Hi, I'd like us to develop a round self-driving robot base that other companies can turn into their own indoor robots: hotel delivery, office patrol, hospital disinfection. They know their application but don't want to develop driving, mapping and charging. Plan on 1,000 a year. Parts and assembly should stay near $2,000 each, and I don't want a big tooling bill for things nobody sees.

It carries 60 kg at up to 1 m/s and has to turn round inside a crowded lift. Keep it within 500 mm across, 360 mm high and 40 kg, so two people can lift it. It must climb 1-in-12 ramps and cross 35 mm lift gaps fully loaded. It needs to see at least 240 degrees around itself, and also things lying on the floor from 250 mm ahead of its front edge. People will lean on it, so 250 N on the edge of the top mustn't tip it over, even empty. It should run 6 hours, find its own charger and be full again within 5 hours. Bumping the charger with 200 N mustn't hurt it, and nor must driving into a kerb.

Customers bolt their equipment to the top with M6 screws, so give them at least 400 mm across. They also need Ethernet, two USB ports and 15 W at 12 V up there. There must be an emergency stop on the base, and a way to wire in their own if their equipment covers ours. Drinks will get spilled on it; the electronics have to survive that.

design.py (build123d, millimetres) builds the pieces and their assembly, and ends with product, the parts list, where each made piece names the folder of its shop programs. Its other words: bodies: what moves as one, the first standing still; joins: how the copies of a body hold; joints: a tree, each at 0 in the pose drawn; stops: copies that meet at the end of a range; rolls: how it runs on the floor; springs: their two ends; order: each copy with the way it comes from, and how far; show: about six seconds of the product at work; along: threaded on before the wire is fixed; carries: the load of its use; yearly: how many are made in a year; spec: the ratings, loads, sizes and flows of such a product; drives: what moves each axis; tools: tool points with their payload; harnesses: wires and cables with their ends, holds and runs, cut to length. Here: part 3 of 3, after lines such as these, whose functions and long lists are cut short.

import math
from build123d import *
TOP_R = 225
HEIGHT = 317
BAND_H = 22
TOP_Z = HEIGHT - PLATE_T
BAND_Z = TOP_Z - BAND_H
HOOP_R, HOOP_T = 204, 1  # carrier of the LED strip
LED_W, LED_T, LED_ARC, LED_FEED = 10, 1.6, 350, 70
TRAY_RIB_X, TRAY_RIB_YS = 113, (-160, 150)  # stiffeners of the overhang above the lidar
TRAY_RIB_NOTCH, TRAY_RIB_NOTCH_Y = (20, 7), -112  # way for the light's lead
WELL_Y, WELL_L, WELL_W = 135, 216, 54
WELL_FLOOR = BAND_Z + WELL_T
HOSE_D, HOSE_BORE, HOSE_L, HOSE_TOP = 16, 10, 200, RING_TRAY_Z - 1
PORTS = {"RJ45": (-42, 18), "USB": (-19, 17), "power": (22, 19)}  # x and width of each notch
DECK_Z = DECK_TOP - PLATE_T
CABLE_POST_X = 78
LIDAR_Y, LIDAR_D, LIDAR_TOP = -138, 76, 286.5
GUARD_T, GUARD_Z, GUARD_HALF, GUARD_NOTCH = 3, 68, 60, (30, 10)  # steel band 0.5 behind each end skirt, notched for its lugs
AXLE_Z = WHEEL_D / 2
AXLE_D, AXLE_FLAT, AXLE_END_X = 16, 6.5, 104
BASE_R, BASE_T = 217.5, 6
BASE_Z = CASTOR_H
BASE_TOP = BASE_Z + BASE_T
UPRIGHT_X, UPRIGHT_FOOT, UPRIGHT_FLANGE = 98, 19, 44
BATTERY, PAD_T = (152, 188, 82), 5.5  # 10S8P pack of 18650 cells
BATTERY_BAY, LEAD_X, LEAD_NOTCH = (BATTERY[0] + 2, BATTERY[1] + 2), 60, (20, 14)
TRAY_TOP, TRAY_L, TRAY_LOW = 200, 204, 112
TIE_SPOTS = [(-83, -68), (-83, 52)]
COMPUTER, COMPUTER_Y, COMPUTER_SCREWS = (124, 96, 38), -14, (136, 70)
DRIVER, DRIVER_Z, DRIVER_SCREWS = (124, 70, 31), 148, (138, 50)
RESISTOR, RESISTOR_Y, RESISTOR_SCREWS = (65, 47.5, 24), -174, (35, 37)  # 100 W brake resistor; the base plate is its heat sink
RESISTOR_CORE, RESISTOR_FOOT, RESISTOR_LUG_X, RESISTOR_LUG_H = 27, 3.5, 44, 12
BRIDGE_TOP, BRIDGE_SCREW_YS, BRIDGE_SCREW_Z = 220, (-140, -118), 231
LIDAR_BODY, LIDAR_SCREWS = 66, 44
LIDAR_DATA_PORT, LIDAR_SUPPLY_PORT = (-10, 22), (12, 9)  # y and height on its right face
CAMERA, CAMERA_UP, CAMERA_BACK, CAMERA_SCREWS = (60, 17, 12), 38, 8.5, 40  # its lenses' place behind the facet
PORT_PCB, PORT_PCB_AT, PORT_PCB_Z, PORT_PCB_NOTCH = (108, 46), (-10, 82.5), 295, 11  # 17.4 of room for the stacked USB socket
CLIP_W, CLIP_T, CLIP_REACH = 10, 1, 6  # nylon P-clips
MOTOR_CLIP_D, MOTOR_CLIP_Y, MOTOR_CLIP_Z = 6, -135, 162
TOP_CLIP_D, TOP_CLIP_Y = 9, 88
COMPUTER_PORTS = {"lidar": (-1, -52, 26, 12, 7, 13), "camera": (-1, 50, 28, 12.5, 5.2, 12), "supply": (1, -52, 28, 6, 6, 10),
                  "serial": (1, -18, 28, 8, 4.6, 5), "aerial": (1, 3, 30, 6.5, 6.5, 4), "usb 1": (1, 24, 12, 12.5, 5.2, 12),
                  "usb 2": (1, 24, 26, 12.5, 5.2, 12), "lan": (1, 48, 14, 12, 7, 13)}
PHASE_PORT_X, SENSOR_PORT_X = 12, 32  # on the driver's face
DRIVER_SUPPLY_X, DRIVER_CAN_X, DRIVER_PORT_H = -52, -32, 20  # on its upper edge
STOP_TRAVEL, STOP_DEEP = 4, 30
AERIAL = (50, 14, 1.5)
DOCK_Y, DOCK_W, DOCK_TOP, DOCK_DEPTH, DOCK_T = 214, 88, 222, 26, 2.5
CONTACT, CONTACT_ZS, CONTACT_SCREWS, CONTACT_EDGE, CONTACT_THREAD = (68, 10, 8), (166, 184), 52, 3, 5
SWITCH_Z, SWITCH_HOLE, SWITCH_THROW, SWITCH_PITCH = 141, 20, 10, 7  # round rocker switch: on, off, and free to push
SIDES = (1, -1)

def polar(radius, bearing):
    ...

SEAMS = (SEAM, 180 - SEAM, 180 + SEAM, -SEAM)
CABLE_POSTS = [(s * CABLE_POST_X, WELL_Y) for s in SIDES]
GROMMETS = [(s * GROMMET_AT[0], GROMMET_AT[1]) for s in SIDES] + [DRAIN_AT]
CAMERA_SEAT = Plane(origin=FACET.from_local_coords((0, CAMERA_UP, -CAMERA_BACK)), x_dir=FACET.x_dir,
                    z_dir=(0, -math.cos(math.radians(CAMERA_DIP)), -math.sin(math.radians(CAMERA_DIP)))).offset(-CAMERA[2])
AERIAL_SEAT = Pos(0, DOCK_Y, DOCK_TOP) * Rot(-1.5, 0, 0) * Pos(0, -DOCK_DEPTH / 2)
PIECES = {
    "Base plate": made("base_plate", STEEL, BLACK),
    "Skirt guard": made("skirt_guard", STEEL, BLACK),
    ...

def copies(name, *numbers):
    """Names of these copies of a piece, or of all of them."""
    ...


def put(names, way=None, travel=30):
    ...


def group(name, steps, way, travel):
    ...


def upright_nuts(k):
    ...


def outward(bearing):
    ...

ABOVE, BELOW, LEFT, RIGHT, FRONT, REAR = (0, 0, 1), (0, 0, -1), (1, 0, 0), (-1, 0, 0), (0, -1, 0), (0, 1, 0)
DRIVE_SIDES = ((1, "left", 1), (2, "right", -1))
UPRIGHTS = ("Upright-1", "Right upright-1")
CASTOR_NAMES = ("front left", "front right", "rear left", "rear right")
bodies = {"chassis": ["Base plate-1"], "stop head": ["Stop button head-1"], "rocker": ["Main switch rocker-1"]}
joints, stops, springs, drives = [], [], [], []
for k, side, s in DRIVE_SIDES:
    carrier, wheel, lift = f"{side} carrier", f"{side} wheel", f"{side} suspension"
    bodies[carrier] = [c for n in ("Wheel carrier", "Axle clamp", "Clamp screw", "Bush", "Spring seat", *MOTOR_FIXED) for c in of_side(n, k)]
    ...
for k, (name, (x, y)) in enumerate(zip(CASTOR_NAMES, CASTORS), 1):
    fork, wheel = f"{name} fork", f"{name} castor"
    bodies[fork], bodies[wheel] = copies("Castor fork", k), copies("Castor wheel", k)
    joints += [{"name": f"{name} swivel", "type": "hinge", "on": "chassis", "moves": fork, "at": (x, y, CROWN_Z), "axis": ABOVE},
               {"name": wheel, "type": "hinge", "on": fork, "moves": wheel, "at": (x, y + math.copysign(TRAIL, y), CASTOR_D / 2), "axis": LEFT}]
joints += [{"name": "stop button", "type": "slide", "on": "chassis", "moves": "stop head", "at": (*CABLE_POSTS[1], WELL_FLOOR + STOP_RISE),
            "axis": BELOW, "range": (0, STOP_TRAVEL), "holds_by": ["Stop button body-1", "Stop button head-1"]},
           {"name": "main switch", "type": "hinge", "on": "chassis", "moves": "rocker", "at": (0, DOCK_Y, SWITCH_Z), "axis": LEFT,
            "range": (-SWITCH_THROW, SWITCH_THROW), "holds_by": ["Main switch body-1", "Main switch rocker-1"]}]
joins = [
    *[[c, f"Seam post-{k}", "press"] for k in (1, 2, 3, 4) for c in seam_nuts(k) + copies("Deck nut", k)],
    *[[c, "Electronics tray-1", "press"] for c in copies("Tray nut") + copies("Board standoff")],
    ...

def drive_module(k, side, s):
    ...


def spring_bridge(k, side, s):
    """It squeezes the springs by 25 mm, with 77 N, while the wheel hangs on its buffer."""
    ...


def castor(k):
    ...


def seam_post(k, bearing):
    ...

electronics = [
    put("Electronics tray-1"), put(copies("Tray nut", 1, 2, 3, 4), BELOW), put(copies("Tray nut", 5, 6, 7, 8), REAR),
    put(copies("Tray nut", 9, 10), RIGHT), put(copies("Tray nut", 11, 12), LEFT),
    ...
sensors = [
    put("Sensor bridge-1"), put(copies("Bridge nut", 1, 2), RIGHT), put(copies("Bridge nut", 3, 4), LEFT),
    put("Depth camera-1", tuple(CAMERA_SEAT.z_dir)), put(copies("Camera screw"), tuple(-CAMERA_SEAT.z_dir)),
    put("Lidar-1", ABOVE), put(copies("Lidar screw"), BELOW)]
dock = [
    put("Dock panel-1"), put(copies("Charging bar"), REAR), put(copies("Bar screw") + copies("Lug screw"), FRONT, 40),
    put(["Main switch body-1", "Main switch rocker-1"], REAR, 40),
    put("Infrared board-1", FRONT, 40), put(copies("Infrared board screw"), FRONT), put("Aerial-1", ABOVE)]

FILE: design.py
well = [
    put("Port well-1"), put(["Stop button body-1", "Stop button head-1"], ABOVE, 70), put("Stop button nut-1", BELOW, 50),
    put("Well spacer-1", ABOVE), put("Well screw-5", BELOW)]
deck = [put("Deck-1"), put(["Snap bushing-1", "Deck grommet-1", "Lidar seal-1"], BELOW), {"put": ["Deck seal-1"], "in_place": "wound"}]
ring_tray = [put("Ring tray-1"), put(copies("Tray rib") + copies("Cross rib"), ABOVE),
             put(copies("Payload standoff") + copies("Rim standoff") + copies("Port standoff"), BELOW)]

order = [
    put("Base plate-1"), put("Skirt guard-1", FRONT), put("Skirt guard-2", REAR),
    put(copies("Grommet"), ABOVE), put("Brake resistor-1", ABOVE), put(copies("Resistor screw"), ABOVE),
    *[step for side in DRIVE_SIDES for step in drive_module(*side)], put(copies("Yoke bolt"), BELOW, 120),
    *[step for side in DRIVE_SIDES for step in spring_bridge(*side)],
    *[put(castor(k), BELOW, 60) for k in (1, 2, 3, 4)], put(copies("Castor nut"), ABOVE, 50),
    *[step for k, upright in enumerate(UPRIGHTS, 1) for step in group(f"upright {k}", [put(upright), put(upright_nuts(k), BELOW)], ABOVE, 50)],
    put(copies("Foot screw"), ABOVE, 170),
    put("Battery retainer-1", ABOVE, 170), put(copies("Retainer screw"), ABOVE, 170),
    *group("electronics", electronics, ABOVE, 160), put(copies("Tray screw", 1, 2), LEFT), put(copies("Tray screw", 3, 4), RIGHT),
    *[put(f"{n}-{k}", (-s, 0, 0), 20) for n in ("Motor clip", "Clip screw") for k, side, s in DRIVE_SIDES],
    *group("sensors", sensors, ABOVE, 60), put(copies("Bridge screw", 1, 2), LEFT), put(copies("Bridge screw", 3, 4), RIGHT),
    put("Dock stay-1", ABOVE), put(copies("Stay screw"), ABOVE, 100),
    *group("dock panel", dock, REAR, 50), put(copies("Dock screw"), ABOVE, 130),
    *[step for k, a in enumerate(SEAMS, 1) for step in seam_post(k, a)], put(copies("Seam post screw"), BELOW),
    *group("deck", deck, ABOVE, 40), put(copies("Deck screw"), ABOVE),
    put(copies("Post") + copies("Cable post"), ABOVE),
    *group("ring tray", ring_tray, ABOVE, 30), put(copies("Post bolt") + copies("Cable post screw"), ABOVE, 70),
    put("Snap bushing-2", ABOVE), *group("port well", well, ABOVE, 70), put(copies("Well screw", 1, 2, 3, 4), ABOVE, 40),
    put("Drain hose-1", BELOW, HOSE_L), {"put": ["Hose tie-1"], "in_place": "tied"},
    put("Port board-1", ABOVE, 40), put(copies("Board screw", 9, 10, 11, 12), ABOVE, 40),
    *group("light", [put("LED hoop-1"), {"put": ["LED strip-1"], "in_place": "wound"}], ABOVE, 40),
    put("Top clip-1", ABOVE, 40), put("Clip screw-3", ABOVE, 40), put("Light ring-1", ABOVE, 40),
    *group("top plate", [put("Top plate-1"), put(copies("Accessory standoff"), BELOW)], ABOVE, 30), put(copies("Rim screw"), ABOVE),
    put("Battery-1", BELOW, 110), {"put": copies("Battery strap"), "in_place": "tied"},
    *group("battery hatch", [put("Battery hatch-1"), put("Battery pad-1", ABOVE)], BELOW, 30),
    put(copies("Hatch screw"), BELOW),
    put("End skirt-1", FRONT, 110), put("End skirt-2", REAR, 110), put("Side skirt-1", LEFT, 60), put("Side skirt-2", RIGHT, 60),
    put(copies("Skirt screw"), BELOW, 50),
    *group("front shell", [put("Front shell-1"), put("Window-1", FRONT)], FRONT, 110), put("Rear shell-1", REAR, 110),
    put("Side shell-1", LEFT, 60), put("Side shell-2", RIGHT, 60),
    *[put(copies("Shell screw", 2 * k - 1, 2 * k), outward(a)) for k, a in enumerate(SEAMS, 1)],
    *[put(strip, outward(a)) for strip, a in zip(copies("Seam strip"), SEAMS)],
]

# ---------------------------------------------------------------- wiring

def end(copy, by, at, out, row=LEFT, **more):
    return {"on": copy, "by": by, "at": tuple(at), "out": tuple(out), "row": tuple(row), **more}


def header(board, ref, **more):
    return {"board": f"{board} board-1", "ref": ref, **more}


def computer_port(name, by, **more):
    face, x, z = COMPUTER_PORTS[name][:3]
    return end("Computer-1", by, (x, COMPUTER_Y + face * COMPUTER[1] / 2, TRAY_TOP + z), (0, face, 0), **more)


def driver_face(x, by, **more):
    return end("Motor driver-1", by, (x, -TRAY_L / 2 - DRIVER[2], DRIVER_Z), FRONT, **more)


def driver_edge(x, by):
    return end("Motor driver-1", by, (x, -TRAY_L / 2 - DRIVER_PORT_H, DRIVER_Z + DRIVER[1] / 2), ABOVE)


def lidar_port(at, by):
    return end("Lidar-1", by, (-LIDAR_BODY / 2, LIDAR_Y + at[0], BRIDGE_TOP + at[1]), RIGHT, REAR)


def breakout(at, along):
    return {"at": at, "along": along}


def straight(a, b, size, nets):
    """Wires from pin 1 to pin 1 and so on; nets are (name, colour, amps)."""
    return [[net, f"{a}.{k}", f"{b}.{k}", f"{size} {colour}", amps] for k, (net, colour, amps) in enumerate(nets, 1)]


def cable(kind, d, a, b, nets):
    return {"kind": kind, "d": d, "from": a, "to": b, "cores": [[net, str(k), str(k), colour, amps] for k, (net, colour, amps) in enumerate(nets, 1)]}


def lead(name, after, a, b, way, cover=None, **more):
    """A harness of one run between two ends."""
    return {"name": name, "after": after, "ends": {"a": a, "b": b},
            "runs": [{"via": ["a", *way, "b"], **({"cover": cover} if cover else {})}], **more}


def motor_lead(k, side, s):
    x, y = GROMMETS[k - 1]
    phases = (("U", "yellow"), ("V", "green"), ("W", "blue"))
    signals = (("5V", "red"), ("0V", "black"), ("HALL_U", "yellow"), ("HALL_V", "green"), ("HALL_W", "blue"), ("ENC_A", "white"), ("ENC_B", "grey"), ("NTC", "violet"))
    return {
        "name": f"{side.capitalize()} motor", "after": f"Motor clip-{k}",
        "ends": {"motor": end(f"Motor stator-{k}", "lead", (s * AXLE_END_X, 0, AXLE_Z), (-s, 0, 0), REAR),
                 "phases": driver_face(s * PHASE_PORT_X, "MR30", keyed=f"{side} label"),
                 "sensors": driver_face(s * SENSOR_PORT_X, "Micro-Fit 2x4", keyed=f"{side} label")},
        "holds": {"clip": {"by": f"Motor clip-{k}", "at": (s * (UPRIGHT_X - MOTOR_CLIP_D / 2 - CLIP_T), MOTOR_CLIP_Y, MOTOR_CLIP_Z), "along": FRONT},
                  "y": breakout((s * 66, -182, 156), (-s, -0.3, 0))},
        "runs": [{"via": ["motor", 210, (s * 86, -25, AXLE_Z + 2), (x, y + 18, 82), (x, y, BASE_Z + BASE_T / 2), (x, y - 5, 140), "clip", 59, "y"], "cover": "sleeve"},
                 ["y", 75, "phases"], ["y", 60, "sensors"]],
        "wires": [[f"{net}{k}", f"motor.{net}", f"phases.{pin}", f"AWG18 silicone {colour}", 6] for pin, (net, colour) in enumerate(phases, 1)]
        + [[f"{net}_{k}", f"motor.{net}", f"sensors.{pin}", f"AWG28 flex {colour}", 0.05] for pin, (net, colour) in enumerate(signals, 1)]}


LAN = [(f"LAN{k}", colour, 0.05) for k, colour in enumerate(
    ("white-orange", "orange", "white-green", "blue", "white-blue", "green", "white-brown", "brown"), 1)]  # TIA-568B
USB = [[(f"VBUS{k}", "red", 0.5), (f"DM{k}", "white", 0.02), (f"DP{k}", "green", 0.02), ("GND", "black", 0.5)] for k in (1, 2)]

LIGHT = [("+12V_AUX", "orange", 0.75), ("LED_R", "red", 0.25), ("LED_G", "green", 0.25), ("LED_B", "blue", 0.25)]
LIGHT_PLUG = (84, -30, BAND_Z + 5)
CAMERA_PORT = end("Depth camera-1", "USB-C", CAMERA_SEAT.from_local_coords((CAMERA[0] / 2, 0, CAMERA[2] / 2)), LEFT, CAMERA_SEAT.y_dir)

# Rails:  VBAT 37 V (42 V full) from the battery, fuse 15 A
#         VMOT 37 V, 8.2 A rated and 15 A peak, from VBAT through two 80 V MOSFET switches in series to the motor driver (Front trunk);
#         a PTC across the first alone precharges it
#         CHARGE 42 V 5 A from the charging bars, fuse 7 A and ideal diode (Charge); the dock's charger and the pack's BMS end the charge
#         VSW 37 V through a 3 A time-lag fuse, the main switch (Main switch) and a 1 ohm inrush resistor to the two converters;
#         a MOSFET bridges the resistor once their capacitors are charged
#         +12V 3 A from converter U1: computer 1.3 A (Computer supply), lidar 0.35 A (Front trunk)
#         +12V_AUX 3 A from converter U2: light band 0.75 A; 1.5 A payload outlet and stop loop, each behind its own resettable fuse (Link, Top)
#         +5V 0.3 A from regulator U3 to the control board (Link), which makes +3V3 for itself and the dock receivers
# Motors: phases, Hall sensors, encoder and thermistor of each hub motor go to one channel of the driver (Left motor, Right motor);
#         the control board commands the driver over CAN (Front trunk) and talks RS-232 to the computer (Serial)
# Sensors: lidar by Ethernet (Lidar data) and depth camera by USB (Camera) to the computer; dock receivers to the control board (Infrared)
# Stop:   the loop runs through the plug in the payload terminal (Stop link; a payload that covers the well wires its own button there)
#         and then the chassis button's NC contact (Stop button). Opened, it drops the driver's quick-stop input (Front trunk), which brakes
#         the wheels without the controller; 1 s later both switches cut VMOT, each by its own timer
# Brake:  stopped, off or unpowered, the power board lays the 1 ohm 100 W resistor across VMOT (Front trunk): 8.4 A and 71 W at 1 m/s.
#         It slows the robot but can't hold it on a ramp. The main switch's third position takes it off, so that the dead robot can be pushed
harnesses = [
    *[motor_lead(*side) for side in DRIVE_SIDES],
    {"name": "Front trunk", "after": "Bridge screw-4",
     "ends": {"motors": header("Power", "J2"), "12v": header("Power", "J7", keyed="red housing"), "can": header("Control", "J2", keyed="white housing"),
              "supply": driver_edge(DRIVER_SUPPLY_X, "XT30"), "bus": driver_edge(DRIVER_CAN_X, "JST XH 4"),
              "lidar": lidar_port(LIDAR_SUPPLY_PORT, "JST PH 2"), "brake": header("Power", "J10"),
              **{name: end("Brake resistor-1", "solder", (s * RESISTOR_LUG_X, RESISTOR_Y, BASE_TOP + RESISTOR_LUG_H), REAR)
                 for name, s in zip(("far lug", "near lug"), SIDES)}},
     "holds": {**{f"t{k}": {"tie": "Electronics tray-1", "at": (x, y, TRAY_TOP + 4.8), "along": FRONT} for k, (x, y) in enumerate(TIE_SPOTS, 1)},
               "rear": breakout((-83, 100, 206), FRONT), "front": breakout((-81, -88, 206), FRONT),
               "resistor": {"by": "tape", "on": "Motor driver-1", "at": (-DRIVER[0] / 2 - 3.2, -122, DRIVER_Z), "along": BELOW},
               "floor": {"by": "tape", "on": "Base plate-1", "at": (0, -140, BASE_TOP + 1.6), "along": LEFT}},
     "runs": [{"via": ["rear", 49, "t2", 120.4, "t1", 20.6, "front"], "cover": "braid"},
              ["motors", 115, (-48, 148, 196), (-78, 128, 206), "rear"], ["brake", 108, (-52, 146, 206), (-76, 126, 211), "rear"],
              ["front", 90, (-76, -120, 196), "resistor"], ["resistor", 80, "near lug"], ["resistor", 105, (-50, -140, 114), "floor", 65, "far lug"],
              ["12v", 65, (-88, 128, 190), "rear"],
              {"via": ["can", 70, (-68, 98, 226), (-76, 112, 215), "rear"], "cover": "twisted"},
              ["front", 60, (-68, -116, 208), "supply"], {"via": ["front", 75, (-50, -106, 208), "bus"], "cover": "twisted"},
              ["front", 80, (-76, -106, 225), (-60, -124, 228), "lidar"]],
     "wires": straight("motors", "supply", "AWG16 silicone", [("GND", "black", 8.2), ("VMOT", "red", 8.2)])
     + straight("can", "bus", "AWG26", [("CANH", "yellow", 0.05), ("CANL", "green", 0.05), ("GND", "black", 0.05)])
     + straight("12v", "lidar", "AWG24", [("+12V", "orange", 0.35), ("GND", "black", 0.35)])
     + [["STOP2", "12v.3", "bus.4", "AWG26 white", 0.01],
        ["VMOT", "brake.1", "near lug.1", "AWG16 silicone red", 8.4], ["BRAKE", "brake.2", "far lug.1", "AWG16 silicone blue", 8.4]]},
    lead("Lidar data", "Bridge screw-4", lidar_port(LIDAR_DATA_PORT, "RJ45"), computer_port("lidar", "RJ45"), [100, (-76, -128, 242)],
         cables=[{"kind": "Cat6", "d": 3.6, "from": "a", "to": "b"}]),
    lead("Camera", "Bridge screw-4", CAMERA_PORT, computer_port("camera", "USB-A"), [145, (72, -185, 232)],
         cables=[{"kind": "USB cable", "d": 3.5, "from": "a", "to": "b", "amps": 0.7}]),
    lead("Computer supply", "Bridge screw-4", header("Power", "J6"), computer_port("supply", "barrel"), [115, (-52, 130, 205), (-52, 105, 228)], "twisted",
         wires=straight("a", "b", "AWG22", [("+12V", "orange", 1.3), ("GND", "black", 1.3)])),
    lead("Link", "Bridge screw-4", header("Power", "J8"), header("Control", "J1"), [80, "h", 130, (-72, 118, 244), (-40, 94, 240)], "sleeve",
         holds={"h": {"by": "tape", "on": "Right upright-1", "at": (2.5 - UPRIGHT_X, 142, 215), "along": ABOVE}},
         wires=straight("a", "b", "AWG24", [("+12V_AUX", "orange", 0.75), ("+5V", "red", 0.3), ("GND", "black", 1), ("ENABLE", "white", 0.01),
                                            ("STOP_SENSE", "yellow", 0.01), ("BAT_SENSE", "violet", 0.01), ("MOT_SENSE", "blue", 0.01),
                                            ("CHG_SENSE", "grey", 0.01)])),
    lead("Serial", "Bridge screw-4", header("Control", "J5"), computer_port("serial", "JST PH 3"), [40],
         wires=straight("a", "b", "AWG26", [("TXD>RXD", "white", 0.01), ("RXD>TXD", "green", 0.01), ("GND", "black", 0.01)])),
    {"name": "Charge", "after": "Dock screw-1",
     "ends": {"board": header("Power", "J3"),
              **{pole: end(f"Lug screw-{k}", "ring M3", (0, DOCK_Y, z), LEFT, FRONT)
                 for pole, k, z in zip(("minus", "plus"), (1, 2), CONTACT_ZS)}},
     "holds": {"y": breakout((24, 178, 170), (-0.15, 1, 0.3))},
     "runs": [["board", 65, "y", 45, "plus"], ["y", 42, "minus"]],
     "wires": [["CHARGE", "board.1", "plus.1", "AWG18 red", 5], ["GND", "board.2", "minus.1", "AWG18 black", 5]]},
    lead("Main switch", "Dock screw-1", header("Power", "J4"), end("Main switch body-1", "spade 4.8", (0, DOCK_Y - 16, SWITCH_Z), FRONT, ABOVE, pitch=SWITCH_PITCH), [80],
         wires=straight("a", "b", "AWG20", [("PUSH", "white", 0.01), ("SWITCH", "red", 1.5), ("ON", "brown", 1.5)])),
    lead("Infrared", "Dock screw-1", header("Control", "J4"), header("Infrared", "J1"), [128, (-12, 105, 228), (-16, 150, 212)], "sleeve",
         wires=straight("a", "b", "AWG26", [("+3V3", "red", 0.05), ("GND", "black", 0.05), ("IR_LEFT", "white", 0.01), ("IR_RIGHT", "grey", 0.01)])),
    lead("Aerial", "Dock screw-1", end("Aerial-1", "lead", (AERIAL_SEAT * Pos(0, -AERIAL[1] / 2, AERIAL[2])).position, FRONT), computer_port("aerial", "SMA"),
         [90, (20, 152, 248), "h", 95], holds={"h": {"by": "tape", "on": "Deck-1", "at": (20, 124, DECK_Z - 0.8), "along": FRONT, "after": "Deck screw-1"}},
         cables=[{"kind": "coax", "d": 1.4, "from": "a", "to": "b"}]),
    lead("Stop button", "Well screw-1", header("Power", "J5"),
         end("Stop button body-1", "solder", (*CABLE_POSTS[1], WELL_FLOOR - STOP_DEEP - 6), BELOW, pitch=8), [100, (-72, 150, 220)],
         wires=straight("a", "b", "AWG22", [("STOP1", "yellow", 0.07), ("STOP2", "white", 0.07)])),
    # Plugged below while the drum is open; its upper plugs are threaded through the deck, post and tray as these go on
    {"name": "Top", "after": "Dock screw-1",
     "ends": {"lan": computer_port("lan", "RJ45"), "usb1": computer_port("usb 1", "USB-A"), "usb2": computer_port("usb 2", "USB-A"),
              "payload": header("Power", "J9"), "light": header("Control", "J3"),
              **{f"j{k}": header("Port", f"J{k}", keyed="length", after="Top clip-1") for k in (4, 5, 6, 7)},
              "strip": {"by": "JST SM 4", "at": LIGHT_PLUG, "out": REAR, "row": LEFT, "mates": "Light.a", "after": "Top clip-1"}},
     "holds": {"data": breakout((42, 100, 220), (0.5, 1, 0)), "riser": breakout((72, 136, 238), (0.3, 0.3, 1)),
               "clip": {"by": "Top clip-1", "at": (CABLE_POST_X, TOP_CLIP_Y, BAND_Z + TOP_CLIP_D / 2 + CLIP_T), "along": FRONT, "after": "Top clip-1"},
               "led": breakout((77, 62, 299), FRONT), "power": breakout((38, 26, 301), RIGHT), "ports": breakout((16, 26, 301), RIGHT)},
     "runs": [["lan", 47, "data"], ["usb1", 49, "data"], ["usb2", 49, "data"], ["light", 60, (18, 80, 234), "data"],
              ["data", 53, "riser"], ["payload", 85, (45, 134, 198), "riser"],
              {"via": ["riser", 110, (CABLE_POST_X, WELL_Y + 4, 276), (CABLE_POST_X, WELL_Y - 16, 300), "clip", 26.2, "led"], "cover": "braid"},
              ["led", 57, "power", 22, "ports"], ["power", 46, "j7"], ["ports", 45, "j6"], ["ports", 58, "j5"], ["ports", 75, "j4"],
              ["led", 85, "strip"]],
     "wires": straight("payload", "j7", "AWG24", [("+12V_OUT", "orange", 1.5), ("GND", "black", 1.5), ("STOP0", "brown", 0.07), ("STOP1", "yellow", 0.07)])
     + straight("light", "strip", "AWG24", LIGHT),
     "cables": [cable("Cat6", 3.6, "lan", "j4", LAN), cable("USB cable", 3, "usb1", "j5", USB[0]), cable("USB cable", 3, "usb2", "j6", USB[1])]},
    lead("Light", "Top clip-1", {"by": "JST SM 4", "at": LIGHT_PLUG, "out": FRONT, "row": LEFT, "mates": "Top.strip"},
         end("LED strip-1", "solder", (*polar(HOOP_R + LED_T, LED_FEED + LED_ARC / 2 - 180), BAND_Z + BAND_H / 2), outward(LED_FEED + 90), ABOVE, pitch=2.4),
         [38, "h1", 130, (TRAY_RIB_X, TRAY_RIB_NOTCH_Y, TOP_Z - 4), (150, -102, 300), "h2", 50, (*polar(HOOP_R - 2, LED_FEED), BAND_Z + BAND_H / 2)], "sleeve",
         holds={name: {"by": "tape", "on": "Ring tray-1", "at": (x, y, BAND_Z + 2.5), "along": along}
                for name, x, y, along in (("h1", LIGHT_PLUG[0], -78, FRONT), ("h2", 166, -76, (1, 0.8, 0)))}, wires=straight("a", "b", "AWG24", LIGHT)),
    {"name": "Stop link", "after": "Rim screw-1",
     "ends": {"plug": header("Port", "J3"), "loop": {"by": "splice", "at": (PORTS["power"][0] - 4, WELL_Y - 4, PORT_PCB_Z + 5), "along": REAR}},
     "runs": [["plug", 14, "loop"]],
     "wires": [["STOP0", "plug.3", "loop.1", "AWG22 yellow", 0.07], ["STOP1>STOP0", "plug.4", "loop.1", "AWG22 yellow", 0.07]]},  # one loop of wire
    lead("Battery", "Hatch screw-1", header("Power", "J1"), end("Battery-1", "lead", (LEAD_X, BATTERY[1] / 2, 150), REAR, ABOVE), [120, (52, 160, 164), (66, 140, 154)],
         wires=straight("a", "b", "AWG14 silicone", [("GND", "black", 10), ("VBAT", "red", 10)])),
]

product = {
    "name": "Round autonomous AGV chassis",
    "yearly": 1000,
    "pieces": PIECES,
    "bodies": bodies,
    "joins": joins,
    "joints": joints,
    "stops": stops,
    "springs": springs,
    "drives": drives,
    "rolls": {"along": FRONT, "wheels": [[f"{side} wheel", f"Motor tyre-{k}"] for k, side, s in DRIVE_SIDES]
              + [[f"{name} castor", f"Castor wheel-{k}"] for k, name in enumerate(CASTOR_NAMES, 1)]},
    "tools": [{"on": "Top plate-1", "at": (0, 0, HEIGHT), "payload_kg": 60}],
    "carries": [{"on": ["Top plate-1"], "newtons": 590}],
    "order": order,
    "harnesses": harnesses,
    "show": [
        {"move": {"main switch": SWITCH_THROW}, "seconds": 0.3},
        {"light": True, "seconds": 0.4},
        {"move": {"front left swivel": 180, "front right swivel": -180, "roll": 80}, "seconds": 0.8},
        {"move": {"roll": 450}, "seconds": 1.7},
        {"move": {"front left swivel": 0, "front right swivel": 0, "rear left swivel": 180, "rear right swivel": -180, "roll": 370}, "seconds": 0.8},
        {"move": {"roll": 0}, "seconds": 1.7},
        {"move": {"stop button": STOP_TRAVEL}, "seconds": 0.3},
    ],
    "spec": {"size": (2 * TOP_R, 2 * TOP_R, TOP_Z + 10), "grams": 35000, "volts": 37, "watts": 70, "run_hours": 6,
             # a hand's full force on the front rim, the drives' peak push against a kerb, and a knock against the dock
             "loads": [{"on": "Top plate-1", "newtons": 250, "way": BELOW, "at": (0, 15 - TOP_R, HEIGHT)},
                       {"on": "Skirt guard-2", "newtons": 260, "way": FRONT, "at": (0, BASE_R + GUARD_T, GUARD_Z + 3)},
                       {"on": "Charging bar-2", "newtons": 200, "way": FRONT, "at": (0, DOCK_Y + CONTACT[2], CONTACT_ZS[1])}]},
}
